Our catalogue customers, mostly university labs, fish farms and small harbour contractors, keep asking for a small inspection ROV on a tether: something one person can carry to the quay and drive along a wall, a net or a hull while watching live video. Please design us one. Count on 200 a year. It's a middle-priced product: buyers will pay for something that lasts, but not for oilfield kit.

It has to work down to 80 m in fresh and salt water, for about an hour of slow inspection, and then charge overnight without anyone opening it. It should move any way without turning first, and hold its place in a knot of current with 10 m of tether lying across it. Customers will bolt up to 1 kg of their own gear (weighed in water) along the belly, and it should still stay level. When the thrusters stop, it must float up by itself, gear included. The camera should look at least 40 degrees up and down, with 2,500 lumens or more. It will bump into piles at a knot, so protect the camera and the propellers. With the tether off it may be 650 x 450 x 240 mm and 12 kg at most. Customers should be able to change a thruster on a bench with the tools we pack.

It goes on the tether and surface box we already sell. The tether is 100 m long and 12 mm thick, with an aramid braid round a 6 mm core that holds two pairs. It's rated at 1,500 N, and people will haul on it. One pair carries video and control. The other carries 24 V, 20 mA at most, through the box's key and stop button. When that is cut, the thrusters must stop, whatever the electronics on board are doing.

## Design

**What the water and the user ask**

Positions are from the vehicle's middle (x forward, y to port) and from the ground (z).

- Pressure at 80 m: 1,025 × 9.81 × 80 = 0.80 MPa.
- Current of 0.51 m/s, broadside: (0.125 m² of vehicle + 0.12 m² of tether) × 1.2 × 130 Pa = 38 N.
- Gear at the end of the belly: 9.8 N × 0.17 m = 1.7 N·m of pitch.
- Bump: 12 kg stopped from 0.5 m/s within 5 mm averages 300 N.
- Tether: 1,500 N, taken at 22 degrees above level.

**Layout**

| Choice | Taken | Weighed against it | Why that loses |
|---|---|---|---|
| Thrusters | four level, four vertical | four level, two vertical | a vertical pair abreast cannot pitch, and the gear pitches the vehicle by 1.7 N·m |
| Pressure hull | one 110 mm tube | a second tube for the battery | two more end plugs, four more large O-rings and cable glands between the tubes |
| Frame | HDPE plate, mostly 8 to 12 mm | 3 mm aluminium | about 1.1 litres of metal weighs 1.9 kg in water, and needs 2 litres more foam |
| Motors | flooded, without a shaft seal | dry, with a seal | eight rotating seals at 0.8 MPa, each a wearing part |

The level thrusters sit on outriggers at 43 degrees to x, with their axes square to them, so all four help ahead and sideways. The vertical four stand at x = ±80, y = ±140. Foam lies high, battery and ballast low, so the vehicle rights itself.

**Thrust, torque and current**

The propeller is 76 mm across with 75 mm pitch. Without losses, the motor's rated 0.35 N·m gives 2π × 0.35 / 0.075 = 29 N, and its peak of 0.6 N·m gives 50 N. The sum ahead is 4 × 29 × sin 43° = 79 N, and sideways 85 N. The worst heading lies along one pair of thrusters: 58 N, or about 51 N if the one in reverse is a quarter weaker. The current needs 38 N. In pitch the vertical four give 4 × 29 × 0.08 = 9.3 N·m, or about 8 N·m with the same loss on the two in reverse.

At 3,000 rpm each shaft takes 110 W. Eight would take 880 W, but the supply is held to 800 W, so they never all run at their rating together.

An outrunner drives the propeller hub directly, and the shaft only guides it and takes thrust. It runs in two flanged polymer bushes. Peak thrust puts 50 N on 44 mm² of flange, 1.1 MPa at about 1.1 m/s. That is heavy duty for a polymer, and relies on water passing through the motor.

**A dry hull with one wet wall**

The 6061 tube is 297 mm long with a 3.5 mm wall. Its thinnest wall under pressure is 3 mm, at the seals: 0.80 × 55 / 3 = 15 MPa. Each plug has two 3 mm O-rings with 2.4 mm of room between groove and bore, a squeeze of 20 percent.

Every cable enters through the rear cap: ten glands, depth sensor, switch, vacuum test valve, relief valve and tether connector. The tube therefore slides off forward while all cables stay connected. Eight speed controllers stand in an aluminium comb bolted to that cap, which leads their heat to the water.

The camera tilts 45 degrees each way inside a bought 96 mm dome. The orange cover is open at its nose, so that the camera sees past it. Two aluminium guards reach x = 272, 8 mm beyond the dome. A 300 mm pile bulges 150 − √(150² − 49²) = 8.2 mm into the 98 mm between them and strikes it, so they must reach x = 290, which clears piles down to 130 mm. They must also be stiffer: so thin a pile turns half the 300 N bump into 150 × 49 / 42.7 = 172 N sideways on each guard, 100 mm from its root, and 172 × 100 / (2 × 36) = 239 MPa in its two 6 mm bars, which yield near 190 MPa.

**The tether's pull stays out of the connector**

The aramid is potted in a tapered anchor, which hangs by a shackle from an eye at z = 180. The core runs on as a slack whip to its plug.

The eye sits in a 20 mm stern bulkhead, whose four tenons pass through the side plates. The level part of the pull, 1,390 N, acts above all four. Tipping about the lower pair, it puts up to 1,390 × 89 / 50.5 = 2,450 N on the upper pair, which has 2 × 21 mm of height on the 6 mm of plate left between chamfers: 10 MPa. The weakest place is the band above the bulkhead's hatch. Taken as a beam 158 mm long, it carries 55 N·m on (50 − 8.5) × 20² / 6 = 2,770 mm³, or 20 MPa. HDPE yields near 25 MPa. That bears a haul, but not storage hanging from the tether. Hauling is everyday use, so the bulkhead must be 30 mm thick, which gives (50 − 10.5) × 30² / 6 = 5,925 mm³ and 9 MPa. It can only grow aft, since the cables turn close ahead of it, so the side plates' aft windows must be narrowed, and the switch rod lengthened to keep its knob clear of the fairing. The eye nut must be M10, good for 2,300 N.

**Lift and trim**

Four steel bars of 36 × 76 × 10 mm slide along slits in the belly. Each takes 1.9 N of lift. Their number sets the lift and their place the pitch. Customers' gear replaces them in the same slits.

**Pieces and how they are made**

| Pieces | Material | Process | What it asks of the shape |
|---|---|---|---|
| Belly, sides, arms, saddles, clamps, bulkheads | HDPE | routed from sheet, edges drilled in jigs | flat parts; mortise corners that clear the tenons; tenons faced to thickness |
| Thruster guards | HDPE | milled | two plain sloping faces |
| Outrigger end pieces, 800 a year | HDPE | injection moulded | 3 mm wall, 1 degree draft |
| Ducts, motor bases, nose cones (1,600 each), propellers | polycarbonate | injection moulded | draft, thin even walls |
| Tube, plugs, dome ring, rotor bases, anchor, lamp bodies and bezels | aluminium 6061-T6 | turned | round forms, holes added later |
| Shafts | stainless 316 | turned and ground | one journal, one press seat |
| Controller rack | aluminium 6061-T6 | milled | slots open upward |
| Tray, dome guards | aluminium 5052-H32 | laser cut | flat, no bends |
| Ballast | stainless 316 | laser cut | plain bars |
| Cover | ASA | vacuum formed | 3 degree draft, 2 mm sheet |
| Floats and cheeks | rigid PVC foam | milled; the stern float turned first | mostly slabs |
| Stern fairing, clips, brackets, switch rod | PA12 | powder printed | no tooling at this volume |
| Power and control boards | FR4 | etched, placed | flat, 1.6 mm thick |

Frame screws run into stainless heat-set inserts, because HDPE threads would not stand repeated service. The motors' stators and magnet rings, bushes, dome, glands, connectors, speed controllers, battery, camera and servo are bought.

**Power, stop and cables**

The pack is 21.6 V × 12 Ah = 259 Wh. The surface box's 24 V pair feeds only the coil of a stop relay, and nothing on board can feed that coil. When it drops, the transistors that feed the drive rail turn off. One that has failed shorted would keep the thrusters live, so the stop relay must also drop a power relay whose contacts break that rail. The charger plugs in where the tether does, so the hull stays shut.

The thrusters' 5 mm cables run inside the frame, bent to no less than 15 mm radius. Clips hold those of the level thrusters clear of the intakes. The stern hatch has a scallop in line with each gland, so that a slotted socket, 16 mm across outside, reaches its 10 mm nut.

**Assembly and service**

1. Build thrusters, lamps, rear cap with its tray, and the nose of the hull on the bench.
2. Stand saddles and stern bulkhead on the belly; add side plates, arms and guards.
3. Screw the rear cap to the stern bulkhead on three pillars.
4. Fit the thrusters and the outriggers' end pieces, draw the cables through the glands, and test with the tray in the open.
5. Slide the tube on with its nose and the bow bulkhead, lock and clamp it, and draw a test vacuum.
6. Add the cover with its foam and the ballast; then plug in the tether, fit the fairing and pin the anchor to its shackle.

Changing a thruster means taking fairing, cover and tube off, since its plug is inside. I accept that in exchange for having no wet connectors at the thrusters.

**Check against the brief**

The model that follows still lacks the changes to bulkhead, side plates, switch rod, eye nut, stop circuit, ducts, dome guards and foam. All of them hold up its release.

| Target | Verdict |
|---|---|
| 650 × 450 × 240 mm | met: 587 × 408 × 215 mm |
| 12 kg | to be weighed: 10 kg nominal, nearer 11 kg expected with cables |
| 80 m | to be pressure tested; dome and foam are rated for 100 m |
| A knot of current | to be tested with grilles, which cost thrust: 51 N estimated without them against 38 N |
| Level with 1 kg of gear | to be tested: about 8 N·m estimated against 1.7 N·m, while the thrusters run |
| Floats up with 1 kg | to be tested, above all in fresh water: about 10.5 N of lift without ballast against 9.8 N, a thin margin that the grilles, longer dome guards, power relay and larger eye nut may use up, so the foam must grow to carry them |
| An hour's work | to be tested: allows 259 W on average |
| Overnight charge, hull shut | met: 12 Ah / 3 A = 4 hours, and somewhat more as the current tapers off |
| Camera 40 degrees up and down | met: 45 degrees |
| 2,500 lumens | to be measured: two LED modules of 1,500, before losses in window and bezel |
| Bump at a knot | missed by the dome guards at piles of 300 mm or less; to be tested once they are longer and stiffer |
| Tether, 1,500 N | missed: 20 MPa in the stern bulkhead, and an M8 eye nut's usual lifting limit is 1,400 N; to be proof pulled with both changed |
| Stop independent of the electronics | missed if a transistor fails shorted; with the power relay, to be tested on every vehicle |
| Thruster changed with packed tools | to be tried; the kit needs the slotted socket and a vacuum pump, since the controller checks the hull's vacuum before it arms |
| Middle price | not costed |

Other weak spots are wear of the bush flanges in sandy water, and ducts without grilles, which keep out piles but not weed or line. Nor do they keep out fingers, so both ends of every duct must have a close grille.

design.py (build123d, millimetres) builds the pieces and their assembly, and ends with product, the parts list, where each made piece names the folder of its shop programs. Its other words: bodies: what moves as one, the first standing still; joins: how the copies of a body hold; joints: a tree, each at 0 in the pose drawn; holds_by: the pair that keeps a setting, or hand, or load; cables: drawn only; order: each copy with the way it comes from, and how far; show: about six seconds of the product at work; slack: loose by nature, but captive; yearly: how many are made in a year; spec: the ratings, loads, sizes and flows of such a product; drives: what moves each axis; tools: tool points with their payload; balances: it walks, flies, swims or balances. Part 1 of 4:

FILE: design.py
"""Tethered inspection ROV with eight thrusters. X forward, Y to port, Z up; the skids stand on z = 0."""

import functools
from math import acos, cos, pi, radians, sin, tan

from build123d import *


SIDES = (1, -1)
CORNERS = [(1, 1), (1, -1), (-1, 1), (-1, -1)]  # (fore or aft, port or starboard)
UP = (Align.CENTER, Align.CENTER, Align.MIN)
DOWN = (Align.CENTER, Align.CENTER, Align.MAX)
PITCH = {2: 0.4, 2.5: 0.45, 3: 0.5, 4: 0.7, 8: 1.25, 10: 1.5, 12: 1.5, 16: 1.5}
CLEAR = {2: 2.4, 2.5: 2.9, 3: 3.4, 4: 4.5, 8: 8.5}
SINK = {3: 6.2, 4: 8}  # counterbores for ISO 4762 heads
FLANGED = {3: (6.9, 0.7), 4: (9.4, 0.8)}  # the flange of an ISO 7380-2 head: diameter, thickness
THRUSTER_CABLE_D = 5  # three 18 AWG cores in thin-wall ETFE, 1.55 each and 3.34 laid up, in a polyurethane jacket
THRUSTER_JACKET = 0.8
LAMP_CABLE_D = 4
BEND = 3.05  # a cable's least radius, in diameters

# ---------------------------------------------------------------- frame
PLATE_T = 8
SIDE_Y = 75  # inner face of the side plates
FLANK_Y = SIDE_Y + PLATE_T
BELLY_Z = 33
BELLY_TOP = BELLY_Z + PLATE_T
HULL_Z = 111
HULL_D = 110
CROSS_T = 10  # saddles and bow bulkhead
STERN_T = 20  # the stern bulkhead takes the tether's pull
STERN_X = (-189.5, -189.5 + STERN_T)  # its aft and forward face
SADDLE_X = 70.5
BULKHEAD_X = 182
INSERT = {3: (4, 6), 4: (5, 8)}  # every screw of the frame goes into a heat-set insert in a plate's edge: diameter and length, by thread
INSERT_ROOM = 2  # under an insert, for the melt and the screw's tip
FRAME_SINK = (10, 2.5)  # counterbore for a flanged M4 head
DOWEL = (4, 12, 7)  # ISO 2338: diameter, length, and how far it is pressed into a plate's edge
DOWEL_FIT = (3.9, 4.1)  # holes in the edge, and in the plate that it stands on
DOWEL_OUT = DOWEL[1] - DOWEL[2]
DOWEL_HOLE_DEPTH = DOWEL_OUT + 0.5

BELLY_HALF = [(-200, 30, 8), (-190, 42, 6), (-188, SIDE_Y, 2), (-165, SIDE_Y, 2), (-138, 38, 8), (100, 38, 8), (140, SIDE_Y, 2), (160, SIDE_Y, 2),
              (160, 38, 6), (196, 38, 6), (205, 26, 6)]
BELLY_SLITS = [(-173, -78), (-60, 33), (50, 168)]
BELLY_SLIT_W = 4.5  # M4 screws slide along them, for ballast and payload
BELLY_SLOTS = [[(-168, 12, 3), (-138, 12, 3), (-138, 27, 3), (-160, 27, 3)],
               [(-112, 12, 3), (62, 12, 3), (56, 25, 3), (-104, 25, 3)],
               [(91, 12, 3), (145, 12, 3), (145, 32, 3), (114, 32, 3)]]
BELLY_EYES = [(200, 0), (-195, 0)]
BELLY_EYE_D = 4
BELLY_SCREW_Y = 19.5
BELLY_EDGE_X = (150, -177)  # M3 here, which leaves a wall round the insert

ARM_AT = (230, 150)  # under the axis of a horizontal thruster
ARM_ANGLE = 43
ARM_Z = 52
ARM_T = 12
ARM_TOP = ARM_Z + ARM_T
ARM_TIP = 18  # along the arm, from the thruster's axis
ARM_HALF = 26
ARM_TAPER = 3.3
ARM_CHAMFER = 3
ARM_WINDOW = (-33, 9.5, 3)  # where it ends, half its width there, and its taper
ARM_BRIDGE = (-68, -88)  # across a lower arm's window
ARM_STEP = -16
ARM_RAIL_Y = (48, 79)
ARM_RAIL_SCREW_Y = 69
ARM_PAD_SINK = 3.2
ARM_PRONG_X = (135, 175, 206)  # inner prong's edge, and the outer prong's tenon
TENON_FACING = 1  # tenons are milled so much thinner than their sheet, which varies by up to 0.7
TENON_PLAY = 0.1
ARM_TENON = (165, 215, SIDE_Y - 5, FLANK_Y + 1)  # the faced patch under the outer prong: x and y, from and to
UPPER_T = 10
UPPER_SCREW_X = (130, 196)
UPPER_DOWEL_X = (120, 187)
TIP_SCREW_T = 13
TIP_SCREW_H = 51.5
END_SCREW = (3, 10)
END_WASHER = (7, 0.5)  # captive under its head
ARM_CABLE = (-11, 3.8)  # a thruster's cable: across the arm, and above it
CLIP_AT = (-79, 10.5)  # screw of its clip, along and across the arm
CLIP = (6, 2.5, 8.5)  # width, and height of its foot and boss
CLIP_PILOT = 2.3

END_R = (48.5, 64)
END_BACK = 11  # the outer face's axis lies this far behind the thruster's
END_EAR = (40, 20, 27)  # how far it stands out, half its height at the tip and at the root
END_POCKET = (22, 17, 47)  # floor, half width, inner wall
END_WINDOW = (16, -26, 16)  # in its crown: half height, and its ends along the thruster
END_WALL = 3
END_DRAFT = 1

GUARD_Y = (187, 204)
GUARD_ROOT_X = (149, 168)
GUARD_LEG_ANGLE = 18
GUARD_R = (48, 58)
GUARD_Z = (113, 142)  # lower and upper face, at GUARD_AT
GUARD_AT = 200
GUARD_SLOPE = (11, 6.5)
GUARD_CHAMFER = 2
GUARD_SINK = 6
GUARD_SEAT = (60, 101, 8)  # a flat for the thruster's pad: from, to, radius
GUARD_SCREWS = [(156.5, 100), (156.5, 145)]
GUARD_DOWEL = (156.5, 122.5)

SIDE_OUTLINE = [(-172, 0, 30), (204, 0, 25), (231, 22, 15), (237, 40, 15), (223, 146, 8), (208, 170, 8), (136, 170, 30), (96, 180, 20), (58, 212, 15),
                (-72, 212, 15), (-90, 180, 15), (-136, 170, 30), (-210, 170, 10), (-232, 138, 12), (-247, 62, 20), (-245, 35, 12)]
SIDE_WINDOWS = [[(-53, 85, 8), (60, 85, 8), (40, 202, 8), (-60, 202, 8)],
                [(-138, 85, 8), (-78, 85, 8), (-90, 150, 8), (-134, 150, 8)],
                [(103, 85, 8), (140, 85, 8), (134, 150, 8), (89, 150, 8)],
                [(-238, 54, 5), (-214, 66, 6), (-205, 90, 8), (-205, 142, 5), (-225, 134, 5)],
                [(196, 78, 5), (221, 80, 5), (215, 140, 5), (196, 144, 5)],
                [(-118, 20, 8), (120, 20, 8), (141, 44, 8), (141, ARM_TOP + 0.2, 4.5), (-141, ARM_TOP + 0.2, 4.5), (-141, 48, 8)]]
MORTISE_Z = (ARM_Z + TENON_FACING - TENON_PLAY, ARM_TOP + TENON_PLAY)
SIDE_MORTISE = [(160, MORTISE_Z[0], 3), (210, MORTISE_Z[0], 3), (210, MORTISE_Z[1], 3), (186, MORTISE_Z[1], 3), (186, 71, 3), (160, 71, 3)]
SIDE_CHAMFER = 1  # round the outline and every opening, on both faces; it also leads the tenons in
SIDE_CABLE_D = 6.5
SADDLE_SCREW_Z = (114, 154)
BOW_SCREW_Z = (86, 133)
STERN_TENONS = [(82, 100), (131, 152)]  # they pass through the side plates
STERN_SCREW_Z = (STERN_TENONS[0][1] + STERN_TENONS[1][0]) / 2
STERN_TENON_Y = SIDE_Y - 1  # from here outward the aft face is milled
TENON_RELIEF = (4, 7)  # depth and width of the cutter's run-out beside a tenon

SADDLE_FOOT = 36
SADDLE_DOWEL_Y = 31.5
SADDLE_SEAT = HULL_D / 2 + 0.5  # its floor carries the hull, its legs stand clear of it
SADDLE_LEAD = 3  # chamfer on the bow face, from which the hull is pushed in
SADDLE_LEG = (68, 161, 174)
LINER = (3, 2, 80)  # foam tape between hull and clamp: thickness, as squeezed, and the angle that it covers
CLAMP_T = 10
CLAMP_TONGUE = 40
CLAMP_SCREW_Y = 61.5
SADDLE_CABLE = (55, 74, 12)
BOW_OUTLINE = [(38, BELLY_TOP, 2), (44, 46, 4), (SIDE_Y, 46, 2), (SIDE_Y, 146, 2), (58, 158, 10), (28, 178, 20)]  # leaves the lamps room to tilt
BOW_BORE = 110.6
BOW_LEAD = 1.5  # chamfer on the aft edges, which enter between the side plates
STERN_TOP = (57, 204)  # half width and height: it closes the cover's tail
STERN_HATCH = 86  # through it a hand reaches the tether's plug and the test valve
STERN_SCALLOP = 18  # in the hatch's rim, in line with each gland: a slotted socket of 16 reaches its nut from astern
STERN_NOTCH = (68, 60)  # for a thruster's cable

DOME_GUARD_Y = 52
DOME_GUARD_T = 6
DOME_GUARD_BAR = 6
DOME_GUARD_CHAMFER = 1.5
GUARD_WASHER = (3.2, 15, 0, 2.5)  # on both faces of the bulkhead, to spread a side load
DOME_GUARD = [(BULKHEAD_X + CROSS_T / 2 + GUARD_WASHER[3], 39), (224, 39), (272, 31)]  # outer edge: x, and height above the hull's axis
DOME_GUARD_R = 12
DOME_GUARD_THREAD = 8

# ---------------------------------------------------------------- thruster, along its own Z from the outlet; the pad faces +X
DUCT_OUT = [(42.3, 0), (43.2, 16), (44.4, 27), (46.3, 36.2)]
DUCT_IN = [(38.8, 0), (39.2, 23), (40.3, 29), (42.7, 36.2)]
DUCT_L = 38
PAD_R = 47
PAD_HOLES = [(8.5, 23), (-8.5, 23), (0, 14.5)]
PAD_BOSS_D = 8
PAD_HOLE = (4, 6.2)
OUTLET_T = 21  # from the middle of an arm
THRUST_Z = 109
LIFT_AT = (80, 140, 112)  # outlet of a vertical thruster
HUB_R = 18.5
TAIL = (18, -10, -39)  # radius, rim, tip
CONE_WALL = 2
STRUT_T = 2.6
STRUT_ROOT = (16.8, -23, -11)  # radius, trailing and leading edge
STRUT_END = (40.3, 0.5, 8)
FOOT = (31.5, 41.6, 6, 27, 33)  # inner and outer radius, width, underside, top
FOOT_THREAD = 7
DUCT_SCREW_R = 43.6  # floor of the scoops for the screws' heads
DUCT_SCOOP_W = 6
GATE_LAND = (5, 2.4)  # width and height, on the lip opposite the bosses
BASE_SPLIT = 30
BASE_Z = (23, 38)
BASE_WALL = 2
TUBE = (9.9, 12, 2, 21, 32)  # stator seat, shoulder, end, shoulder's level, top
BUSH = (5, 7, 11, 5, 1)  # flanged polymer bush UWFM-0507-05, for use under water
BUSH_OVER = 0.04  # its press in the reamed bore
POST = (10.5, 6, 30)  # the stator's potted lead-out, from whose end the cable leaves: radius, diameter, top
NOSE_TIP = 58
NOSE_BLUNT = 0.16
NOSE_SCREW_R = 12
CABLE_Z = 45.5
NOSE_NOTCH = (3.5, 2.7)  # for the cable: half width at its foot and its top; the mould's halves shut on its sides, which lean 4 degrees
# Water passes from the nose through base, stator and rotor to the tail, and carries sand out
FLUSH_D = 4
BASE_FLUSH = (11.5, (140, 220))  # radius, angles
ROTOR_FLUSH = (11, (60, 120, 240, 300))
TAIL_DRAIN_D = 2.5
STATOR = (27, 2.5, 21)
STATOR_BORE = 10
RING = (34, 31.4, 27.8, -3.5, 21)  # outside, iron's bore, magnets' bore, from, to
ROTOR_Z = (-6.5, -3.5, -1, 0.9)
ROTOR_BOSS_D = 9
ROTOR_SEAT = 4  # H7; the shaft is pressed in
PROP_SCREW_R = 9.5
SHAFT = (4.96, 4.02, 39.5)  # journal, press seat, top
SHAFT_KNURL = (-2.6, 0.4)  # a straight knurl behind the seat's plain pilot
COLLAR = (10, 33.1, 6)  # DIN 705 A5
PROP_R = 38
PROP_PITCH = 75
PROP_Z = 15.5
PROP_HUB = (-8.5, 22)
BLADES = 3
BLADE = [(17.6, 6.5, 2.8), (25, 9, 2.4), (32, 10, 2), (39, 8.5, 1.7)]  # radius, half width, thickness
BLADE_EDGE = 1

# ---------------------------------------------------------------- hull, along its own Z, which is the vehicle's X
HULL_BORE = 103
SEAL_BORE = 104  # H8, for O-rings of 3 mm cord
SEAL_L = 28
MOUTH = (105.4, 10.3)  # wider than an O-ring in its groove, which so passes the lock screws' holes unharmed: diameter, length
TUBE_X = (-122.5, 174.5)
TUBE_CHAMFER = 0.5
SPIGOT = (103.9, 90, 26.5)  # outside, bore, length
LAND = (105.3, 9.8)  # the spigot's step in the mouth: diameter, length
GROOVE = (99.2, 4, (13.5, 19.5))  # root, width, distances from the shoulder
LOCK_AT = 6
LOCK_ANGLES = (-10, 90, 190)  # reached from above and through the side plates' windows
LOCK_THREAD = (4.6, 5.5)  # blind, on the wet side of the O-rings: tapped, drilled
LOCK_SINK = 7  # for ISO 10642 M3
CAP_T = (12, 12)  # flange, end wall
RING_D = 116
FLANGE_X = (204, 214)
FLANGE_BORE = (86, 200)  # diameter, and where it begins
FACE_GROOVE = (46, 2.7, 1.55)  # mean radius, width, depth
DOME = (48, 44, 216, 102, 4)  # radii, centre, flange diameter and thickness
RING_FRONT = 222
RING_BORE = 96.6
RING_SCREW_R = 54.5
RING_SCREWS = 8
RING_THREAD = 6
RING_GAP = 0.2
RING_RECESS = DOME[3] + 0.3
RING_SINK = (5, 2.7)
PORT_R = (39, 19.5)  # the fittings stand 19.5 apart or more, so that a socket spanner goes over each
MOTOR_PORTS = [-46.5, -133.5, -75.5, -104.5, 61, 119, 32, 148]
LAMP_PORTS = (-17.5, -162.5)
DEPTH_PORT = 90
SWITCH_PORT, VENT_PORT, RELIEF_PORT = 30, 150, 90  # on the inner circle
TETHER_PORT = (0, -16)
PENETRATOR_L = 16
GLAND_NUT = (10, 7)  # it squeezes the seal round the cable: across flats, height
SWITCH = (10, 15)  # its neck: diameter, height
SPINDLE = (6, 5, 8, 27)  # the switch's: diameter, across its flat, from, to
SWITCH_ROD = (8, 13, 29, 21)  # diameter, and its coupling's diameter, end and screw
KNOB = (16, 116, 138, 6)  # on that rod, through the fairing: diameter, from, to, flutes
KNOB_WAY = KNOB[0] + 1
CONNECTOR = (12, 19, 16, 28)  # the tether's: thread in the cap, across flats, thread for the plug's sleeve, height
PLUG = (22, 12, 40, 62)  # the sleeve's diameter, from and to, and the plug's end
PILLAR = (7, 35, 6, 10)  # hexagon spacer M4: across flats, length, stud, thread
PILLAR_R = 49.5
PILLAR_ANGLES = (7, 173, 270)
PILLAR_THREAD = 7.1
PILLAR_SINK = 5
FAIRING = (48, 2, -216)  # radius, wall, centre
FAIRING_SEAM = (-226, 0.8, 0.5)  # place, width, depth
FAIRING_EAR = (60, 14, 3)  # radius of its thumb screw, width, thickness
FAIRING_ANGLES = (215, 325)
STERN_FLOAT = (45.8, 85, 17)  # radius, and diameter and length of its spigot in the hatch
PLUG_POCKET = (26, -200)  # in the stern float: diameter, floor
WHIP_SLOT = (12, -252)  # up from the plug, through float and fairing: width, and where the fairing's ends

# ---------------------------------------------------------------- tether: Z runs aft along it
TETHER_D = 12  # outer jacket, aramid braid, and a watertight core with the two pairs
TETHER_PITCH = 22
WHIP_D = 6  # that core, which runs on unbroken and slack from the anchor to the plug
WHIP_TURN = -264  # where it turns up, inside the fairing
EYE_Z = 180
EYE = (20, 8.5, 18, 14, 8)  # eye nut DIN 582 M8: collar and its height, the ring's centre, mean radius and thickness
EYE_WASHER = (8.4, 35, 0, 3)
SHACKLE = (6, 25.6, 20, 12)  # wire, inside width, straight leg, diameter of its eyes
SHACKLE_BOW = EYE[3] - EYE[4] / 2 + SHACKLE[1] / 2 - 0.05  # centre of its bow, from the ring's
SHACKLE_PIN = SHACKLE_BOW + SHACKLE[2]
ANCHOR = (25, -8, 70, 82)  # from the shackle's pin: diameter, open end, shoulder, end of the boot's spigot
ANCHOR_BORE = 20
ANCHOR_LIP = 2  # radius of its bell mouth
ANCHOR_WAY = TETHER_D + 2  # the outer jacket is bonded in it, behind the cone
ANCHOR_CONE = (6, 6 + 5 * TETHER_D)  # the aramid is potted over five diameters
ANCHOR_PIN_D = 6.5
CORE_DROP = (SHACKLE[0] + WHIP_D + 1) / 2  # the core passes under the shackle's pin
CORE_WAY = [(0, 0, ANCHOR_CONE[1]), (0, 0, 15), (-CORE_DROP, 0, 5), (-CORE_DROP, 0, -22)]
BOOT = (18, 116)  # seat, end

# ---------------------------------------------------------------- ballast
BALLAST = (36, 76, 10)
BALLAST_X = (-44.5, -7.5, 29.5, 100)
BALLAST_SCREW = (4, 16)
BALLAST_WASHER = (12, 1)  # captive under its head, and wide enough to bridge the belly's slit

# ---------------------------------------------------------------- inside the hull: x as in the vehicle, heights above the hull's axis
TRAY_T = 3
TRAY_TOP = 7
TRAY_PLAN = [(-84, 48, 3), (138, 48, 5), (146, 40, 5), (174, 40, 3)]  # it narrows to enter the front flange
TRAY_SCREW = (-44, 43.5)
BATTERY = (-76, 136, 76, 39)  # from, to, width, height: 18650 cells, 4 x 2 x 3, with sleeve, strips and protection board
BATTERY_R = 10
BATTERY_PLAY = 0.5  # at each side and end
PAD = (3, 2)  # soft foam, 5 kPa, between tray and battery: thickness, and as squeezed
BATTERY_TOP = TRAY_TOP - TRAY_T - PAD[1]
CRADLE = (20, 5, 50.9)  # length, end wall, radius
CRADLE_LEAD = 3
CRADLE_SCREW = (13, 43.5)
CRADLE_PILOT = (2.3, 14)
RACK = (-70, 32, 78, 18, 5)  # the comb: aft end, length, width, height, floor
ESC = (32, 6, 17)
RACK_EAR = (-78, 47.5)  # where it begins, half width
RACK_LEG = (25, 42, -5, 29)  # inner and outer face, underside, length
RACK_CORNER = 6.5  # radius between a leg and the floor
RACK_RELIEF = RACK_LEG[0] - 1  # half width: under the floor those corners are cut back square, so that they end in no feather edge
RACK_SCREW = (33.5, 2.5)
RACK_THREAD = 7.1
RACK_SLOT = ESC[1] + 0.2
ESC_Y = [9 * (k - 3.5) for k in range(8)]
BOARD_T = 1.6
STANDOFF_L = 8
STANDOFF_D = 4.2
BOARD_Z = TRAY_TOP - TRAY_T + STANDOFF_L
POWER_BOARD = (9, 0, 86, 86)  # middle, length, width
CONTROL_BOARD = (152, 0, 42, 76)  # with the compass: ahead of the cells, and 90 mm from the battery's leads
COMPUTER = (88, -21, 40, 40)
MODEM = (88, 24, 40, 30)
BOARD_HOLE = (3.2, 4)  # diameter, distance from the edges
LEAD_SLOT = (59, 0, 24, 12)  # the battery's XT60 plug passes through it
TILT_X = 203
BRACKET_SCREW = (150, 8)
SERVO = (22.8, 12.2, 5.3, 27.6)  # micro servo MG90S: length, width, output off the middle, hole spacing
SERVO_Y = (-16.5, 2, 4.5, 12, 17.5)  # bottom, tabs, top, horn's face
YOKE = (2.5, 17, 17, -21.6)  # wall, front plate, half height, pivot cheek
CAMERA = (32, 28, 23)  # board, hole spacing, distance from the tilt axis

# ---------------------------------------------------------------- lamps, along their own Z from the rear face
LAMP_AT = (172, 56, 24)
LAMP_D = (24, 32, 35)  # body, thread M32 x 1, bezel
LAMP_Z = (26, 30, 42, 45)  # body's end, head, face, bezel's face
LAMP_POCKET = (21, 31)
WINDOW = (24, 5)
LAMP_GROOVE = (26.4, 2, 38.5)
LAMP_SCREW_Z = (13.5, 22.5)
LAMP_PIVOT = (18, 10)  # along the lamp, and above its axis
LAMP_SADDLE = 8  # half the bracket's length
BEZEL_Z = 32
BEZEL_PITCH = 1
BEZEL_RELIEF = 2.5
WINDOW_BORE = WINDOW[0] + 0.1
WINDOW_PROUD = 0.2  # the bezel bears on the glass, not on the body
LAMP_WIRE_D = 4.2
LED_SCREW_R = 7.5
LED_WIRE_X, LED_WIRE_IN = 0.9, 2.4
ELBOW = (2.5, 13, 9.5, 5.5, 9)  # flange's thickness, boss's diameter and height, and the outlet's level and reach
ELBOW_SEAT = (8, 7)  # bore for its pilot: diameter, depth
ELBOW_SCREW_X = 9
ELBOW_THREAD, LAMP_THREAD, LED_THREAD = 6.5, 6, 4.5

# ---------------------------------------------------------------- cover and floats
COVER_Z = (170, 213)  # rim, top
COVER_WALL = 2
COVER_PLAN = [(-240, 55, 25), (-150, 72, 150), (150, 72, 150), (263, 37, 36)]  # as formed
COVER_X = (STERN_X[0], 247)  # as trimmed: the open nose leaves the camera its view upward
COVER_DRAFT = 3
COVER_R = 14
COVER_NOSE = (175, 200)  # where the top begins to fall, and the radius of its fall
COVER_SCREW_Y = 30
COVER_VENT = (4, 50)  # over the gaps between the floats, to let the air out on launching: diameter, y
FLOAT_TOP = COVER_Z[1] - COVER_WALL
FLOAT_HALF = 68
FLOAT_Z = (148, 160.5)  # underside, and the ceiling of the cable ways
FLOAT_LIP = 56
FLOAT_R = 12
MID_FLOAT_L = 130
END_FLOAT = (76, 166, 140, 61, 92)  # from, to, where it narrows, half width at its end, where its lips begin
END_FLOAT_NOTCH = (20, 8)  # for the eye's bolt: half width, depth
CHEEK = (56.5, 81, 168)  # floats beside the hull: inner face, lower and upper edge
MID_CHEEK = (MID_FLOAT_L, 18)  # length, thickness
END_CHEEK = (74, 16)
BOW_FLOAT = (215, 56, 41, 179, 205)  # over the bow bulkhead: forward end, half width aft and forward, underside, top


# ---------------------------------------------------------------- sketch and feature helpers
def corners_rounded(points, closed=True):
    """For each corner (x, y[, z], radius): where its rounding begins, its middle, and where it ends."""
    spots = [Vector(*p[:-1]) for p in points]
    out = []
    for k, p in enumerate(spots):
        radius = points[k][-1]
        if not radius or not closed and k in (0, len(spots) - 1):
            out.append((p, None, p))
            continue
        a, b = (spots[k - 1] - p).normalized(), (spots[(k + 1) % len(spots)] - p).normalized()
        half = acos(max(-1, min(1, a.dot(b)))) / 2
        out.append((p + a * (radius / tan(half)), p + (a + b).normalized() * (radius / sin(half) - radius), p + b * (radius / tan(half))))
    return out


def winding(points):
    """1 if the corners run anticlockwise, else -1."""
    return 1 if sum(a[0] * b[1] - b[0] * a[1] for a, b in zip(points, points[1:] + points[:1])) > 0 else -1


def outline(points):
    """A sketch from corners (x, y) or (x, y, radius)."""
    parts = corners_rounded([(*p, 0)[:3] for p in points[::winding(points)]])
    edges = []
    for (start, middle, end), following in zip(parts, parts[1:] + parts[:1]):
        if middle is not None:
            edges.append(Edge.make_three_point_arc(start, middle, end))
        if (following[0] - end).length > 1e-6:
            edges.append(Edge.make_line(end, following[0]))
    return Face(Wire(edges))


def set_in(points, by):
    """The corners (x, y, radius) of the outline that lies by inside the given one."""
    spots, inward, out = [Vector(*p[:2]) for p in points], Vector(0, 0, winding(points)), []
    for k, p in enumerate(spots):
        a, b = inward.cross(p - spots[k - 1]).normalized(), inward.cross(spots[(k + 1) % len(spots)] - p).normalized()
        q, radius = p + (a + b) * (by / (1 + a.dot(b))), points[k][2]
        out.append((q.X, q.Y, radius and radius - (by if a.cross(b).dot(inward) > 0 else -by)))
    return out


def drafted(plane, points, length, draft, mode=Mode.ADD):
    """An extrusion whose sides lean in by draft."""
    return loft([plane * outline(points), plane.offset(length) * outline(set_in(points, length * tan(radians(draft))))], ruled=True, mode=mode)


def both_y(half):
    return half + [(p[0], -p[1], *p[2:]) for p in reversed(half)]


def both_x(half):
    return half + [(-p[0], *p[1:]) for p in reversed(half)]


def turned(profile, mode=Mode.ADD):
    """Revolves corners (radius, z) about Z."""
    revolve(Plane.XZ * outline(profile), Axis.Z, mode=mode)


def facing(at, outward):
    """The place of a screw or hole whose head looks along outward."""
    return Plane(origin=at, z_dir=outward).location


def tapped(d, depth):
    """Blind threads at the current places, drilled three pitches deeper."""
    Cylinder(d / 2, depth, align=DOWN, mode=Mode.SUBTRACT)
    Cylinder((d - PITCH[d]) / 2, drilled(d, depth), align=DOWN, mode=Mode.SUBTRACT)


def drilled(d, depth):
    return round(depth + 3 * PITCH[d], 1)


def bore(d, depth):
    Cylinder(d / 2, depth, align=DOWN, mode=Mode.SUBTRACT)


def insert_hole(d):
    """Diameter and depth of the hole for a frame insert of thread d."""
    return INSERT[d][0], INSERT[d][1] + INSERT_ROOM


def block(x0, x1, y0, y1, z0, z1, mode=Mode.ADD):
    with Locations(((x0 + x1) / 2, (y0 + y1) / 2, (z0 + z1) / 2)):
        Box(abs(x1 - x0), abs(y1 - y0), abs(z1 - z0), mode=mode)


def polar(r, angle):
    return (r * cos(radians(angle)), r * sin(radians(angle)))


def on_arm(s, t):
    """A point of the port bow arm: s along it from the thruster's axis, t across it toward the outlet."""
    c, n = polar(1, ARM_ANGLE)
    return (ARM_AT[0] + s * c - t * n, ARM_AT[1] + s * n + t * c)


def arm_edge(side, s):
    return on_arm(s, side * (ARM_HALF + (ARM_TIP - s) * tan(radians(ARM_TAPER))))


def window_edge(side, s):
    end, half, taper = ARM_WINDOW
    return on_arm(s, side * (half + (end - s) * tan(radians(taper))))


def reaching(edge, side, axis, value):
    """Where an edge of the arm reaches a given x (axis 0) or y (axis 1)."""
    a, b = edge(side, 0), edge(side, -100)
    return edge(side, -100 * (value - a[axis]) / (b[axis] - a[axis]))


# ---------------------------------------------------------------- hole patterns
BELLY_HOLES = [(sx * BULKHEAD_X, sy * BELLY_SCREW_Y) for sx, sy in CORNERS]
BELLY_EDGE_HOLES = [((x, sy * SIDE_Y, PLATE_T / 2), (0, sy, 0)) for x in BELLY_EDGE_X for sy in SIDES]
ARM_PAD_HOLES = [(sx * x, y) for sx in SIDES for x, y in (on_arm(s, OUTLET_T - z) for s, z in PAD_HOLES)]
ARM_CLIP_HOLES = [(sx * on_arm(*CLIP_AT)[0], on_arm(*CLIP_AT)[1]) for sx in SIDES]
ARM_RAIL_HOLES = [(sx * SADDLE_X, ARM_RAIL_SCREW_Y) for sx in SIDES]
SADDLE_DOWELS = [(sx * SADDLE_X, sy * SADDLE_DOWEL_Y) for sx, sy in CORNERS]
UPPER_Z = THRUST_Z + PAD_R
LIFT_CABLE_Z = LIFT_AT[2] + CABLE_Z
LAMP_PIVOT_AT = (LAMP_AT[0] + LAMP_PIVOT[0], LAMP_AT[2] + LAMP_PIVOT[1])
SIDE_SCREWS = [(sx * SADDLE_X, z) for sx in SIDES for z in SADDLE_SCREW_Z] + [(BULKHEAD_X, z) for z in BOW_SCREW_Z] + [(-BULKHEAD_X, STERN_SCREW_Z)]
EDGE_SCREWS = [(x, BELLY_Z + PLATE_T / 2) for x in BELLY_EDGE_X]
FLANK_SCREWS = [(sx * x, z) for sx in SIDES for x, z in GUARD_SCREWS + [(x, UPPER_Z + UPPER_T / 2) for x in UPPER_SCREW_X]]
FLANK_DOWELS = [(sx * x, z) for sx in SIDES for x, z in [GUARD_DOWEL] + [(x, UPPER_Z + UPPER_T / 2) for x in UPPER_DOWEL_X]]
SIDE_HOLES = SIDE_SCREWS + FLANK_SCREWS + [LAMP_PIVOT_AT]
SIDE_CABLE_HOLES = [(sx * LIFT_AT[0], LIFT_CABLE_Z) for sx in SIDES]
GUARD_PAD_HOLES = [(sx * LIFT_AT[0] + x, LIFT_AT[2] + z) for sx in SIDES for x, z in PAD_HOLES]
GUARD_ROOT_HOLES = [((sx * x, FLANK_Y, z), (0, -1, 0)) for sx in SIDES for x, z in GUARD_SCREWS]
GUARD_DOWEL_HOLES = [((sx * GUARD_DOWEL[0], FLANK_Y, GUARD_DOWEL[1]), (0, -1, 0)) for sx in SIDES]
SADDLE_DOWEL_HOLES = [((sy * SADDLE_DOWEL_Y, BELLY_TOP, 0), (0, -1, 0)) for sy in SIDES]
SADDLE_EDGE_HOLES = ([((sy * SIDE_Y, z, 0), (sy, 0, 0)) for sy in SIDES for z in SADDLE_SCREW_Z]
                     + [((sy * ARM_RAIL_SCREW_Y, ARM_TOP, 0), (0, -1, 0)) for sy in SIDES]
                     + [((sy * CLAMP_SCREW_Y, SADDLE_LEG[2], 0), (0, 1, 0)) for sy in SIDES])
CLAMP_Z = SADDLE_LEG[2]
CLAMP_EDGE_HOLES = [((sy * COVER_SCREW_Y, FLOAT_TOP, 0), (0, 1, 0)) for sy in SIDES]
BOW_EDGE_HOLES, STERN_EDGE_HOLES = ([((sy * SIDE_Y, z, off), (sy, 0, 0)) for sy in SIDES for z in levels] + [((sy * BELLY_SCREW_Y, BELLY_TOP, off), (0, -1, 0)) for sy in SIDES]
                                    for levels, off in ((BOW_SCREW_Z, 0), ([STERN_SCREW_Z], -BULKHEAD_X - STERN_X[0])))
DOME_GUARD_H = DOME_GUARD[0][1] - DOME_GUARD_BAR / 2
DOME_GUARD_HOLES = [(sy * DOME_GUARD_Y, HULL_Z + sz * DOME_GUARD_H) for sy, sz in CORNERS]
PILLARS = [polar(PILLAR_R, a) for a in PILLAR_ANGLES]
FAIRING_HOLES = [polar(FAIRING_EAR[0], a) for a in FAIRING_ANGLES]
STERN_PILLAR_HOLES, STERN_INSERT_HOLES = ([(u, HULL_Z + v) for u, v in places] for places in (PILLARS, FAIRING_HOLES))
INSERT_HOLE = (5, 8)  # for a short heat-set insert M4
BASE_FLUSH_HOLES, ROTOR_FLUSH_HOLES = ([polar(r, a) for a in angles] for r, angles in (BASE_FLUSH, ROTOR_FLUSH))
RING_HOLES = [polar(RING_SCREW_R, 360 * (k + 0.5) / RING_SCREWS) for k in range(RING_SCREWS)]
GLANDS = [polar(PORT_R[0], a) for a in (*MOTOR_PORTS, *LAMP_PORTS)]
SWITCH_AT = polar(PORT_R[1], SWITCH_PORT)
PORTS = [*GLANDS, polar(PORT_R[0], DEPTH_PORT), SWITCH_AT, *[polar(PORT_R[1], a) for a in (VENT_PORT, RELIEF_PORT)]]
ELBOW_HOLES = [((sx * ELBOW_SCREW_X, 0, 0), (0, 0, -1)) for sx in SIDES]
CAP_X = (TUBE_X[0] - CAP_T[0], TUBE_X[0] - CAP_T[0] + CAP_T[1])  # outer and inner face
CRADLE_X = (BATTERY[0] - BATTERY_PLAY - CRADLE[1], BATTERY[1] + BATTERY_PLAY + CRADLE[1])
CRADLE_HOLES = [(x + way * CRADLE_SCREW[0], sy * CRADLE_SCREW[1]) for x, way in zip(CRADLE_X, SIDES) for sy in SIDES]
BRACKET_HOLES = [(BRACKET_SCREW[0], sy * BRACKET_SCREW[1]) for sy in SIDES]
TRAY_HOLES = [(TRAY_SCREW[0], sy * TRAY_SCREW[1]) for sy in SIDES]
RACK_HOLES = [(sy * RACK_SCREW[0], RACK_SCREW[1]) for sy in SIDES]
RACK_HEEL = CAP_X[1] + RACK_LEG[3]  # the legs' forward face


def board_holes(board):
    return [(sx * (board[2] / 2 - BOARD_HOLE[1]), sy * (board[3] / 2 - BOARD_HOLE[1])) for sx, sy in CORNERS]


STANDOFFS = [(b[0] + x, b[1] + y) for b in (POWER_BOARD, CONTROL_BOARD, COMPUTER, MODEM) for x, y in board_holes(b)]


# ---------------------------------------------------------------- frame
def make_belly_plate():
    with BuildPart() as belly:
        with BuildSketch() as plan:
            add(outline(both_y(BELLY_HALF)))
            for slot in BELLY_SLOTS:
                add([outline([(x, sy * y, r) for x, y, r in slot]) for sy in SIDES], mode=Mode.SUBTRACT)
            for x0, x1 in BELLY_SLITS:
                with Locations(((x0 + x1) / 2, 0)):
                    SlotOverall(x1 - x0, BELLY_SLIT_W, mode=Mode.SUBTRACT)
        extrude(plan.sketch, amount=PLATE_T)
        with Locations(*[facing((x, y, 0), (0, 0, -1)) for x, y in BELLY_HOLES]):
            CounterBoreHole(CLEAR[4] / 2, FRAME_SINK[0] / 2, FRAME_SINK[1])
        with Locations(*BELLY_EYES):
            Hole(BELLY_EYE_D / 2)
        with Locations(*[(x, y, PLATE_T) for x, y in SADDLE_DOWELS]):
            bore(DOWEL_FIT[1], DOWEL_HOLE_DEPTH)
        with Locations(*[facing(*hole) for hole in BELLY_EDGE_HOLES]):
            bore(*insert_hole(3))
    return belly.part


def stern_mortise(low, high):
    """Its round corners lie beyond the tenon."""
    aft, fore = STERN_X[0] + TENON_FACING - TENON_PLAY, STERN_X[1] + TENON_PLAY
    return outline([(aft, low - 3, 3), (fore, low - 3, 3), (fore, high + 3, 3), (aft, high + 3, 3)])


def side_openings():
    arms = [[(sx * x, z, r) for x, z, r in SIDE_MORTISE] for sx in SIDES]
    return [outline(corners) for corners in SIDE_WINDOWS + arms] + [stern_mortise(*tenon) for tenon in STERN_TENONS]


def make_side_plate():
    """Its X and Y are the vehicle's X and Z. The lowest rail is the skid; the highest shields the cover's flank."""
    with BuildPart() as side:
        with BuildSketch() as plan:
            add(outline(SIDE_OUTLINE))
            add(side_openings(), mode=Mode.SUBTRACT)
        extrude(plan.sketch, amount=PLATE_T)
        chamfer(side.faces().filter_by(Plane.XY).edges(), SIDE_CHAMFER)
        with Locations(*SIDE_HOLES):
            Hole(CLEAR[4] / 2)
        with Locations(*EDGE_SCREWS):
            Hole(CLEAR[3] / 2)
        with Locations(*FLANK_DOWELS):
            Hole(DOWEL_FIT[1] / 2)
        with Locations(*SIDE_CABLE_HOLES):
            Hole(SIDE_CABLE_D / 2)
    return side.part


def lower_arm_plan():
    inner, near, far = ARM_PRONG_X
    return both_x([(112, ARM_RAIL_Y[0], 12), (inner, 68, 12), (*reaching(window_edge, 1, 0, inner), 6),
                   (*window_edge(1, ARM_BRIDGE[1]), 5), (near, window_edge(-1, ARM_BRIDGE[1])[1], 4), (near, SIDE_Y, 0), (far, SIDE_Y, 0), (*reaching(arm_edge, -1, 0, far), 6),
                   (*arm_edge(-1, ARM_TIP), 0), (*arm_edge(1, ARM_TIP), 0), (*reaching(arm_edge, 1, 1, ARM_RAIL_Y[1]), 20)])


def lower_arm_windows():
    corners = [window_edge(side, s) for side, s in ((1, ARM_WINDOW[0]), (-1, ARM_WINDOW[0]), (-1, ARM_BRIDGE[0]), (1, ARM_BRIDGE[0]))]
    return [outline([(sx * x, y, 5) for x, y in corners]) for sx in SIDES]


def lower_arm_chamfered(edge):
    """The long outside edges of the lower arms and of their rail."""
    x, y = abs(edge.center().X), edge.center().Y
    c, n = polar(1, ARM_ANGLE)
    s, t = (x - ARM_AT[0]) * c + (y - ARM_AT[1]) * n, (y - ARM_AT[1]) * c - (x - ARM_AT[0]) * n
    return abs(t) > ARM_HALF and y > SIDE_Y + 1 and s < ARM_TIP - 1


def lower_tip_holes():
    return [hole for sx in SIDES for hole in tip_holes(sx, THRUST_Z - TIP_SCREW_H - ARM_Z)]


def make_lower_arms():
    """Bow and stern arm of one side, on their rail."""
    with BuildPart() as arms:
        extrude(outline(lower_arm_plan()), amount=ARM_T)
        chamfer([e for e in arms.faces().sort_by(Axis.Z)[0].edges() if lower_arm_chamfered(e)], ARM_CHAMFER)
        extrude(lower_arm_windows(), amount=ARM_T, mode=Mode.SUBTRACT)
        pad_z = THRUST_Z - PAD_R - ARM_Z
        for sx in SIDES:
            step = [(sx * x, y) for x, y in (on_arm(s, t) for s, t in ((ARM_STEP, -40), (30, -40), (30, 40), (ARM_STEP, 40)))]
            extrude(Plane.XY.offset(pad_z) * outline(step), amount=ARM_T, mode=Mode.SUBTRACT)
            block(sx * ARM_TENON[0], sx * ARM_TENON[1], *ARM_TENON[2:], 0, TENON_FACING, Mode.SUBTRACT)
        with Locations(*[facing((x, y, 0), (0, 0, -1)) for x, y in ARM_PAD_HOLES + ARM_CLIP_HOLES]):
            CounterBoreHole(CLEAR[3] / 2, SINK[3] / 2, ARM_PAD_SINK)
        with Locations(*[facing((x, y, 0), (0, 0, -1)) for x, y in ARM_RAIL_HOLES]):
            CounterBoreHole(CLEAR[4] / 2, FRAME_SINK[0] / 2, FRAME_SINK[1])
        with Locations(*[facing(*hole) for hole in lower_tip_holes()]):
            bore(*insert_hole(3))
    return arms.part


def make_cable_clip():
    """Keeps a thruster's cable out of the intake; the cable snaps in from above. X runs across the arm from its screw"""
    width, foot, boss = CLIP
    reach, level = ARM_CABLE[0] - CLIP_AT[1], ARM_CABLE[1]
    with BuildPart() as clip:
        block(reach, 0, -width / 2, width / 2, 0, foot)
        Cylinder(4, boss, align=UP)
        with Locations(facing((reach, 0, level), (0, 1, 0))):
            Cylinder(level, width)
            Cylinder(2.6, width, mode=Mode.SUBTRACT)
        block(reach - 2.2, reach + 2.2, -width, width, level, 2 * level, Mode.SUBTRACT)
        Hole(CLIP_PILOT / 2)
    return clip.part


def tip_holes(sx, z):
    c, n = polar(1, ARM_ANGLE)
    return [((sx * x, y, z), (sx * c, n, 0)) for x, y in (on_arm(ARM_TIP, t * TIP_SCREW_T) for t in SIDES)]


def upper_arm_plan(sx):
    half = [(*reaching(window_edge, 1, 1, FLANK_Y), 0), (*window_edge(1, ARM_WINDOW[0]), 5), (*window_edge(-1, ARM_WINDOW[0]), 5),
            (*reaching(window_edge, -1, 1, FLANK_Y), 0), (*reaching(arm_edge, -1, 1, FLANK_Y), 0), (*arm_edge(-1, ARM_TIP), 0), (*arm_edge(1, ARM_TIP), 0),
            (*reaching(arm_edge, 1, 0, 112), 0), (112, FLANK_Y, 0)]
    return [(sx * x, y, r) for x, y, r in half]


def upper_root_holes(sx, places=UPPER_SCREW_X):
    return [((sx * x, FLANK_Y, UPPER_T / 2), (0, -1, 0)) for x in places]


def upper_tip_holes(sx):
    return tip_holes(sx, THRUST_Z + TIP_SCREW_H - UPPER_Z)


def make_upper_arm_left():
    """Port bow and starboard stern."""
    with BuildPart() as arm:
        extrude(outline(upper_arm_plan(1)), amount=UPPER_T)
        for side in SIDES:
            a, b = Vector(*arm_edge(side, ARM_TIP + 20), UPPER_T), Vector(*arm_edge(side, -180), UPPER_T)
            section = Plane(origin=a, x_dir=(0, 0, 1), z_dir=b - a)
            extrude(section * outline([(ARM_CHAMFER, 0), (0, ARM_CHAMFER), (-ARM_CHAMFER, 0), (0, -ARM_CHAMFER)]), amount=(b - a).length, mode=Mode.SUBTRACT)
        with Locations(*[facing(*hole) for hole in upper_tip_holes(1)]):
            bore(*insert_hole(3))
        with Locations(*[facing(*hole) for hole in upper_root_holes(1)]):
            bore(*insert_hole(4))
        with Locations(*[facing(*hole) for hole in upper_root_holes(1, UPPER_DOWEL_X)]):
            bore(DOWEL_FIT[0], DOWEL[2])
    return arm.part


def make_upper_arm_right():
    with BuildPart() as arm:
        add(mirror(make_upper_arm_left(), Plane.YZ, mode=Mode.PRIVATE))
    return arm.part


def end_piece_plan():
    """Seen along the arm: height, and width toward the outlet."""
    out, tip, root = END_EAR
    return both_x([(END_R[1] + 6, ARM_HALF, 0), (END_R[1] + 6, -ARM_HALF, 0), (root, -ARM_HALF, 7), (tip, -out, 8)])


def end_pocket(sy):
    _, half, wall = END_POCKET
    return [(sy * wall, -half, 3), (sy * (END_R[1] + 8), -half, 3), (sy * (END_R[1] + 8), half, 3), (sy * wall, half, 3)]


def end_window():
    """The cutter for the window in the crown."""
    high, begins, ends = END_WINDOW
    with BuildPart(mode=Mode.PRIVATE) as window:
        drafted(Plane.YZ.offset(END_R[0] - 6), both_x([(high, begins, 3), (high, ends, 3)]), END_R[1], -END_DRAFT)
    return window.part


def end_body(inset):
    """The end piece's outside, or with inset the room under its wall, run on past its seat."""
    start = Plane.YZ.offset(ARM_TIP - 1)
    with BuildPart() as body:
        drafted(start, set_in(end_piece_plan(), inset), END_R[1], END_DRAFT)
        with Locations((-END_BACK, 0)):
            Cylinder(END_R[1] - inset, 100, rotation=(0, 0, 180), mode=Mode.INTERSECT)
        if inset:
            for sy in SIDES:
                drafted(start, set_in(end_pocket(sy), -inset), END_R[1], -END_DRAFT, Mode.SUBTRACT)
    return body.part


def make_end_piece():
    """Closes an outrigger round its duct. X lies along the arm, Z along the thruster."""
    with BuildPart() as end:
        add(end_body(0))
        crown = end.faces().sort_by(SortBy.AREA).filter_by(lambda f: f.normal_at().X > 0.9)[-1]
        chamfer([e for e in crown.edges() if e.center().X > ARM_TIP], ARM_CHAMFER)
        add(end_body(END_WALL), mode=Mode.SUBTRACT)
        Cylinder(END_R[0], 100, rotation=(0, 0, 180), mode=Mode.SUBTRACT)
        split(bisect_by=Plane.YZ.offset(ARM_TIP))
        add(end_window(), mode=Mode.SUBTRACT)
        for sy in SIDES:
            drafted(Plane.YZ.offset(END_POCKET[0]), end_pocket(sy), END_R[1], -END_DRAFT, Mode.SUBTRACT)
        with Locations(*[facing((END_POCKET[0], sy * TIP_SCREW_H, sz * TIP_SCREW_T), (1, 0, 0)) for sy, sz in CORNERS]):
            bore(CLEAR[3], END_POCKET[0] - ARM_TIP)
    return end.part


def guard_edge(k, root=FLANK_Y):
    """The inner (0) or outer (1) edge of a guard, from the bow root to the stern root."""
    x = lambda y: GUARD_ROOT_X[k] - (y - FLANK_Y) * tan(radians(GUARD_LEG_ANGLE))
    return both_x([(x(root), root, 0), (x(GUARD_Y[k]), GUARD_Y[k], GUARD_R[k])])


def guard_face(k):
    """The plane of a guard's lower (0) or upper (1) face; its normal points out of the guard."""
    slope, way = radians(GUARD_SLOPE[k]), 2 * k - 1
    return Plane(origin=(0, GUARD_AT, GUARD_Z[k]), x_dir=(way, 0, 0), z_dir=(0, sin(slope), way * cos(slope)))


def guard_rim(k, inset):
    """The outline of a guard's face in that face's plane, set in by inset and run on past the roots."""
    stretch, lean = 1 / cos(radians(GUARD_SLOPE[k])), inset / cos(radians(GUARD_LEG_ANGLE))
    rim = []
    for edge, way in ((1, -1), (0, 1)):
        half = guard_edge(edge, FLANK_Y - 20)[:2]
        (x0, y0, _), (x1, y1, r) = half
        shifted = [(x0 + way * lean, y0, 0), (x1 + way * (lean - inset * tan(radians(GUARD_LEG_ANGLE))), y1 + way * inset, r + way * inset)]
        rim += both_x([(x, (y - GUARD_AT) * stretch, r) for x, y, r in shifted])[::-way]
    return rim


def guard_seat(sx):
    begins, ends, radius = GUARD_SEAT
    return [(sx * begins, GUARD_Y[0] - 20, 0), (sx * ends, GUARD_Y[0] - 20, 0), (sx * ends, GUARD_Y[0], radius), (sx * begins, GUARD_Y[0], 0)]


def make_guard():
    """Carries two vertical thrusters on its rail, and deepens toward its roots."""
    with BuildPart() as guard:
        extrude(Plane.XY.offset(80) * outline(guard_edge(1) + guard_edge(0)[::-1]), amount=90)
        for k in (0, 1):
            face, depth = guard_face(k), GUARD_CHAMFER + 1.5
            split(bisect_by=face, keep=Keep.BOTTOM)
            with BuildPart(mode=Mode.SUBTRACT):
                extrude(face.offset(-depth) * outline([(-200, -130), (200, -130), (200, 20), (-200, 20)]), amount=depth + 1)
                loft([face.offset(-depth - 0.5) * outline(guard_rim(k, GUARD_CHAMFER - depth - 0.5)), face.offset(1.5) * outline(guard_rim(k, GUARD_CHAMFER + 1.5))],
                     ruled=True, mode=Mode.SUBTRACT)
        for sx in SIDES:
            extrude(Plane.XY.offset(80) * outline(guard_seat(sx)), amount=90, mode=Mode.SUBTRACT)
        with Locations(*[facing((x, GUARD_Y[1], z), (0, 1, 0)) for x, z in GUARD_PAD_HOLES]):
            CounterBoreHole(CLEAR[3] / 2, SINK[3] / 2, GUARD_SINK, depth=GUARD_Y[1] - GUARD_Y[0] + 2)
        with Locations(*[facing(*hole) for hole in GUARD_ROOT_HOLES]):
            bore(*insert_hole(4))
        with Locations(*[facing(*hole) for hole in GUARD_DOWEL_HOLES]):
            bore(DOWEL_FIT[0], DOWEL[2])
    return guard.part


def saddle_seat(wider=0):
    """The hull's seat, run on past the saddle's top."""
    r, top = SADDLE_SEAT + wider, SADDLE_LEG[2] + 5
    return outline(both_x([(r, top, 0), (r, HULL_Z - HULL_D / 2 - wider, r)]))

def saddle_plan():
    leg, step, top = SADDLE_LEG
    return outline(both_x([(SADDLE_FOOT, BELLY_TOP, 3), (42, 48, 5), (42, ARM_TOP, 5), (SIDE_Y, ARM_TOP, 0), (SIDE_Y, step, 2), (leg, step + 5, 5), (leg, top, 1),
                           (SADDLE_SEAT + 1, top, 0), (SADDLE_SEAT, top - 1, 0), (SADDLE_SEAT, HULL_Z - HULL_D / 2, SADDLE_SEAT)]))


def make_saddle():
    """Like clamps and bulkheads, its X and Y are the vehicle's Y and Z"""
    with BuildPart() as saddle:
        extrude(saddle_plan(), amount=CROSS_T / 2, both=True)
        loft([Plane.XY.offset(CROSS_T / 2 - SADDLE_LEAD + wider) * saddle_seat(wider) for wider in (-1, SADDLE_LEAD + 1)], ruled=True, mode=Mode.SUBTRACT)
        with Locations(*[(sy * SADDLE_CABLE[0], SADDLE_CABLE[1]) for sy in SIDES]):
            Hole(SADDLE_CABLE[2] / 2)
        with Locations(*[facing(*hole) for hole in SADDLE_EDGE_HOLES]):
            bore(*insert_hole(4))
        with Locations(*[facing(*hole) for hole in SADDLE_DOWEL_HOLES]):
            bore(DOWEL_FIT[0], DOWEL[2])
    return saddle.part


def make_hull_clamp():
    """Two screws seat it on the saddle, and it presses the hull down through its liner; its crown carries the cover"""
    leg, top = SADDLE_LEG[0], CLAMP_Z + CLAMP_T
    half = [(CLAMP_TONGUE, 140, 0), (CLAMP_TONGUE, CLAMP_Z, 5), (leg, CLAMP_Z, 1), (leg, top, 1), (53, top, 5), (42, FLOAT_TOP, 4)]
    with BuildPart() as clamp:
        with BuildSketch() as plan:
            add(outline(both_x(half)))
            with Locations((0, HULL_Z)):
                Circle(HULL_D / 2 + LINER[1], mode=Mode.SUBTRACT)
            fillet(plan.vertices().sort_by(Axis.Y)[:2], 1.5)
        extrude(plan.sketch, amount=CROSS_T / 2, both=True)
        with Locations(*[facing((sy * CLAMP_SCREW_Y, top, 0), (0, 1, 0)) for sy in SIDES]):
            bore(CLEAR[4], CLAMP_T)
        with Locations(*[facing(*hole) for hole in CLAMP_EDGE_HOLES]):
            bore(*insert_hole(4))
    return clamp.part


def make_clamp_liner():
    """Stuck on the hull tube, since nothing sticks to the clamp. Z runs along the hull"""
    thick, _, angle = LINER
    with BuildPart() as liner:
        revolve(Plane.XZ * outline(both_y([(HULL_D / 2, CROSS_T / 2), (HULL_D / 2 + thick, CROSS_T / 2)])), Axis.Z, angle)
    return liner.part


def make_bow_bulkhead():
    with BuildPart() as plate:
        extrude(outline(both_x(BOW_OUTLINE)), amount=CROSS_T / 2, both=True)
        for sy in SIDES:
            lead = [(sy * (SIDE_Y - BOW_LEAD), -CROSS_T / 2), (sy * SIDE_Y, -CROSS_T / 2), (sy * SIDE_Y, BOW_LEAD - CROSS_T / 2)]
            extrude(Plane.XZ * outline(lead), amount=-2 * HULL_Z, mode=Mode.SUBTRACT)
        with Locations((0, HULL_Z)):
            Hole(BOW_BORE / 2)
        with Locations(*DOME_GUARD_HOLES):
            Hole(CLEAR[3] / 2)
        with Locations(*[facing(*hole) for hole in BOW_EDGE_HOLES]):
            bore(*insert_hole(4))
    return plate.part


def stern_plan():
    (low, low_top), (high, high_top) = STERN_TENONS
    notch, floor = STERN_NOTCH
    root, relief, r = SIDE_Y - TENON_RELIEF[0], TENON_RELIEF[1], 3.4
    return outline(both_x([(SIDE_Y - 4, BELLY_TOP, 2), (SIDE_Y, BELLY_TOP + 4, 2), (SIDE_Y, floor, 1), (notch, floor, r), (notch, low, r),
                           (FLANK_Y, low, 1), (FLANK_Y, low_top, 1), (root, low_top, r), (root, low_top + relief, r), (SIDE_Y, low_top + relief, 0),
                           (SIDE_Y, high - relief, 0), (root, high - relief, r), (root, high, r), (FLANK_Y, high, 1), (FLANK_Y, high_top, 1),
                           (root, high_top, 5), (STERN_TOP[0], COVER_Z[0], 10), (*STERN_TOP, 12)]))


def stern_hatch():
    with BuildSketch() as hatch:
        with Locations((0, HULL_Z)):
            Circle(STERN_HATCH / 2)
            with Locations(*GLANDS):
                Circle(STERN_SCALLOP / 2)
    return hatch.sketch


def make_stern_bulkhead():
    """Its tenons hand the tether's pull to the side plates. Z is 0 on its aft face"""
    with BuildPart() as plate:
        extrude(stern_plan(), amount=STERN_T)
        extrude(stern_hatch(), amount=STERN_T, mode=Mode.SUBTRACT)
        for sy in SIDES:
            block(sy * STERN_TENON_Y, sy * FLANK_Y, BELLY_TOP, STERN_TOP[1], 0, TENON_FACING, Mode.SUBTRACT)
        with Locations((0, EYE_Z)):
            Hole(CLEAR[8] / 2)
        with Locations(*[facing((*p, 0), (0, 0, -1)) for p in STERN_PILLAR_HOLES]):
            CounterBoreHole(CLEAR[4] / 2, SINK[4] / 2, PILLAR_SINK)
        with Locations(*[facing((*p, 0), (0, 0, -1)) for p in STERN_INSERT_HOLES]):
            bore(*INSERT_HOLE)
        with Locations(*[facing(*hole) for hole in STERN_EDGE_HOLES]):
            bore(*insert_hole(4))
    return plate.part


def dome_guard_plan():
    (x0, h0), (x1, h1), (x2, h2) = DOME_GUARD
    bar = DOME_GUARD_BAR
    return (both_y([(x0, h0, 0), (x1, h1, 40), (x2, h2, DOME_GUARD_R)])
            + both_y([(x0, h0 - bar, 0), (x1 - 0.5, h1 - bar, 40 - bar), (x2 - bar, h2 - bar + 1, DOME_GUARD_R - bar)])[::-1])


def make_dome_guard():
    with BuildPart() as bar:
        extrude(outline(dome_guard_plan()), amount=DOME_GUARD_T / 2, both=True)
        chamfer([e for e in bar.faces().filter_by(Plane.XY).edges() if e.center().X > DOME_GUARD[0][0] + 1], DOME_GUARD_CHAMFER)
        with Locations(*[facing((DOME_GUARD[0][0], sz * DOME_GUARD_H, 0), (-1, 0, 0)) for sz in SIDES]):
            tapped(3, DOME_GUARD_THREAD)
    return bar.part


def ballast_plan():
    length, width, _ = BALLAST
    return outline(both_y([(-length / 2, width / 2, 3), (length / 2, width / 2, 3)]))


def make_ballast():
    """Goes in from the side and lies on the belly plate. How many there are sets the lift, where they lie the pitch; a payload takes their place"""
    with BuildPart() as weight:
        extrude(ballast_plan(), amount=BALLAST[2])
        Hole(2)  # M4
    return weight.part


# ---------------------------------------------------------------- thruster
def ogive(radius, rim, tip, straight, blunt=0.42):
    """The face that revolves to a cone with a round tip; it runs nearly straight for a while from its rim."""
    way = 1 if tip > rim else -1
    knee, length = rim + way * straight, abs(tip - rim) - straight
    r = radius - straight * tan(radians(1))
    curve = Edge.make_bezier((r, knee), (r * 0.99, knee + way * length * 0.5), (r * blunt, tip), (0, tip))
    return Plane.XZ * Face(Wire([Edge.make_line((0, rim), (radius, rim)), Edge.make_line((radius, rim), (r, knee)), curve, Edge.make_line((0, tip), (0, rim))]))


def strut_section(r, low, high, thick, widest):
    """A lens across a radial strut, with 0.8 mm lands at its edges."""
    plane = Plane.YZ.offset(r)
    return plane * outline(both_x([(0.4, low), (thick / 2, widest), (0.4, high)]))


def strut_parting(r):
    """The height at which the tail struts are thickest."""
    (r0, low0, high0), (r1, low1, high1) = STRUT_ROOT, STRUT_END
    return high0 - 2 + (r - r0) / (r1 - r0) * (low1 + 1.5 - high0 + 2)


def make_duct_blank():
    """Nozzle, three mounting bosses, four tail struts and the tail cone, as moulded."""
    radius, rim, tip = TAIL
    with BuildPart() as duct:
        with BuildSketch(Plane.XZ) as foil:
            with BuildLine():
                Line(DUCT_IN[0], DUCT_OUT[0])
                Polyline(DUCT_OUT[:2])
                ThreePointArc(*DUCT_OUT[1:])
                ThreePointArc(DUCT_OUT[-1], ((DUCT_OUT[-1][0] + DUCT_IN[-1][0]) / 2, DUCT_L), DUCT_IN[-1])
                ThreePointArc(*DUCT_IN[:0:-1])
                Polyline(DUCT_IN[1::-1])
            make_face()
        revolve(foil.sketch, Axis.Z)
        with BuildPart():
            with Locations(*[facing((PAD_R, y, z), (1, 0, 0)) for y, z in PAD_HOLES]):
                Cone(PAD_BOSS_D / 2 + 0.3, PAD_BOSS_D / 2, 11, align=DOWN)
            Cylinder(41, 100, mode=Mode.SUBTRACT)
        with BuildPart():
            revolve(ogive(radius, rim, tip, 6), Axis.Z)
            strut = loft([strut_section(*end, STRUT_T, strut_parting(end[0])) for end in (STRUT_ROOT, STRUT_END)], ruled=True, mode=Mode.PRIVATE)
            with PolarLocations(0, 4):
                add(strut)
            revolve(ogive(radius - CONE_WALL, rim, tip + CONE_WALL, 6), Axis.Z, mode=Mode.SUBTRACT)
        _, r, width, floor, _ = FOOT
        seat = loft([Plane.XY.offset(z) * outline(both_y([(36, width / 2 + 0.1 + e), (r + 0.05 + e, width / 2 + 0.1 + e)])) for z, e in ((floor, 0), (DUCT_L + 1, 0.2))],
                    ruled=True, mode=Mode.PRIVATE)
        half = DUCT_SCOOP_W / 2
        floor = Plane.YZ.offset(DUCT_SCREW_R).shift_origin((DUCT_SCREW_R, 0, BASE_SPLIT))
        scoop = extrude(floor * Rot(-0.6, 0, 0) * outline(both_x([(half + 0.3, -16, 0), (half, half, half - 0.2)])), amount=4, mode=Mode.PRIVATE)
        with PolarLocations(0, 4, 45):
            add([seat, scoop], mode=Mode.SUBTRACT)
        lip_r, lip_z = DUCT_OUT[-1]
        block(-lip_r, 1.5 - lip_r, -GATE_LAND[0] / 2, GATE_LAND[0] / 2, lip_z - GATE_LAND[1] / 2, lip_z + GATE_LAND[1] / 2)
        with Locations(*[facing((PAD_R, y, z), (1, 0, 0)) for y, z in PAD_HOLES]):
            bore(*PAD_HOLE)
    return duct.part


def duct_screws(r):
    return [facing((*polar(r, 45 + 90 * k), BASE_SPLIT), (*polar(1, 45 + 90 * k), 0)) for k in range(4)]


def make_duct():
    with BuildPart() as duct:
        add(make_duct_blank())
        with Locations(*duct_screws(DUCT_SCREW_R + 1)):
            bore(CLEAR[2.5], 5)
        with Locations(facing((0, 0, TAIL[2]), (0, 0, -1))):
            bore(TAIL_DRAIN_D, 2 * CONE_WALL)
    return duct.part
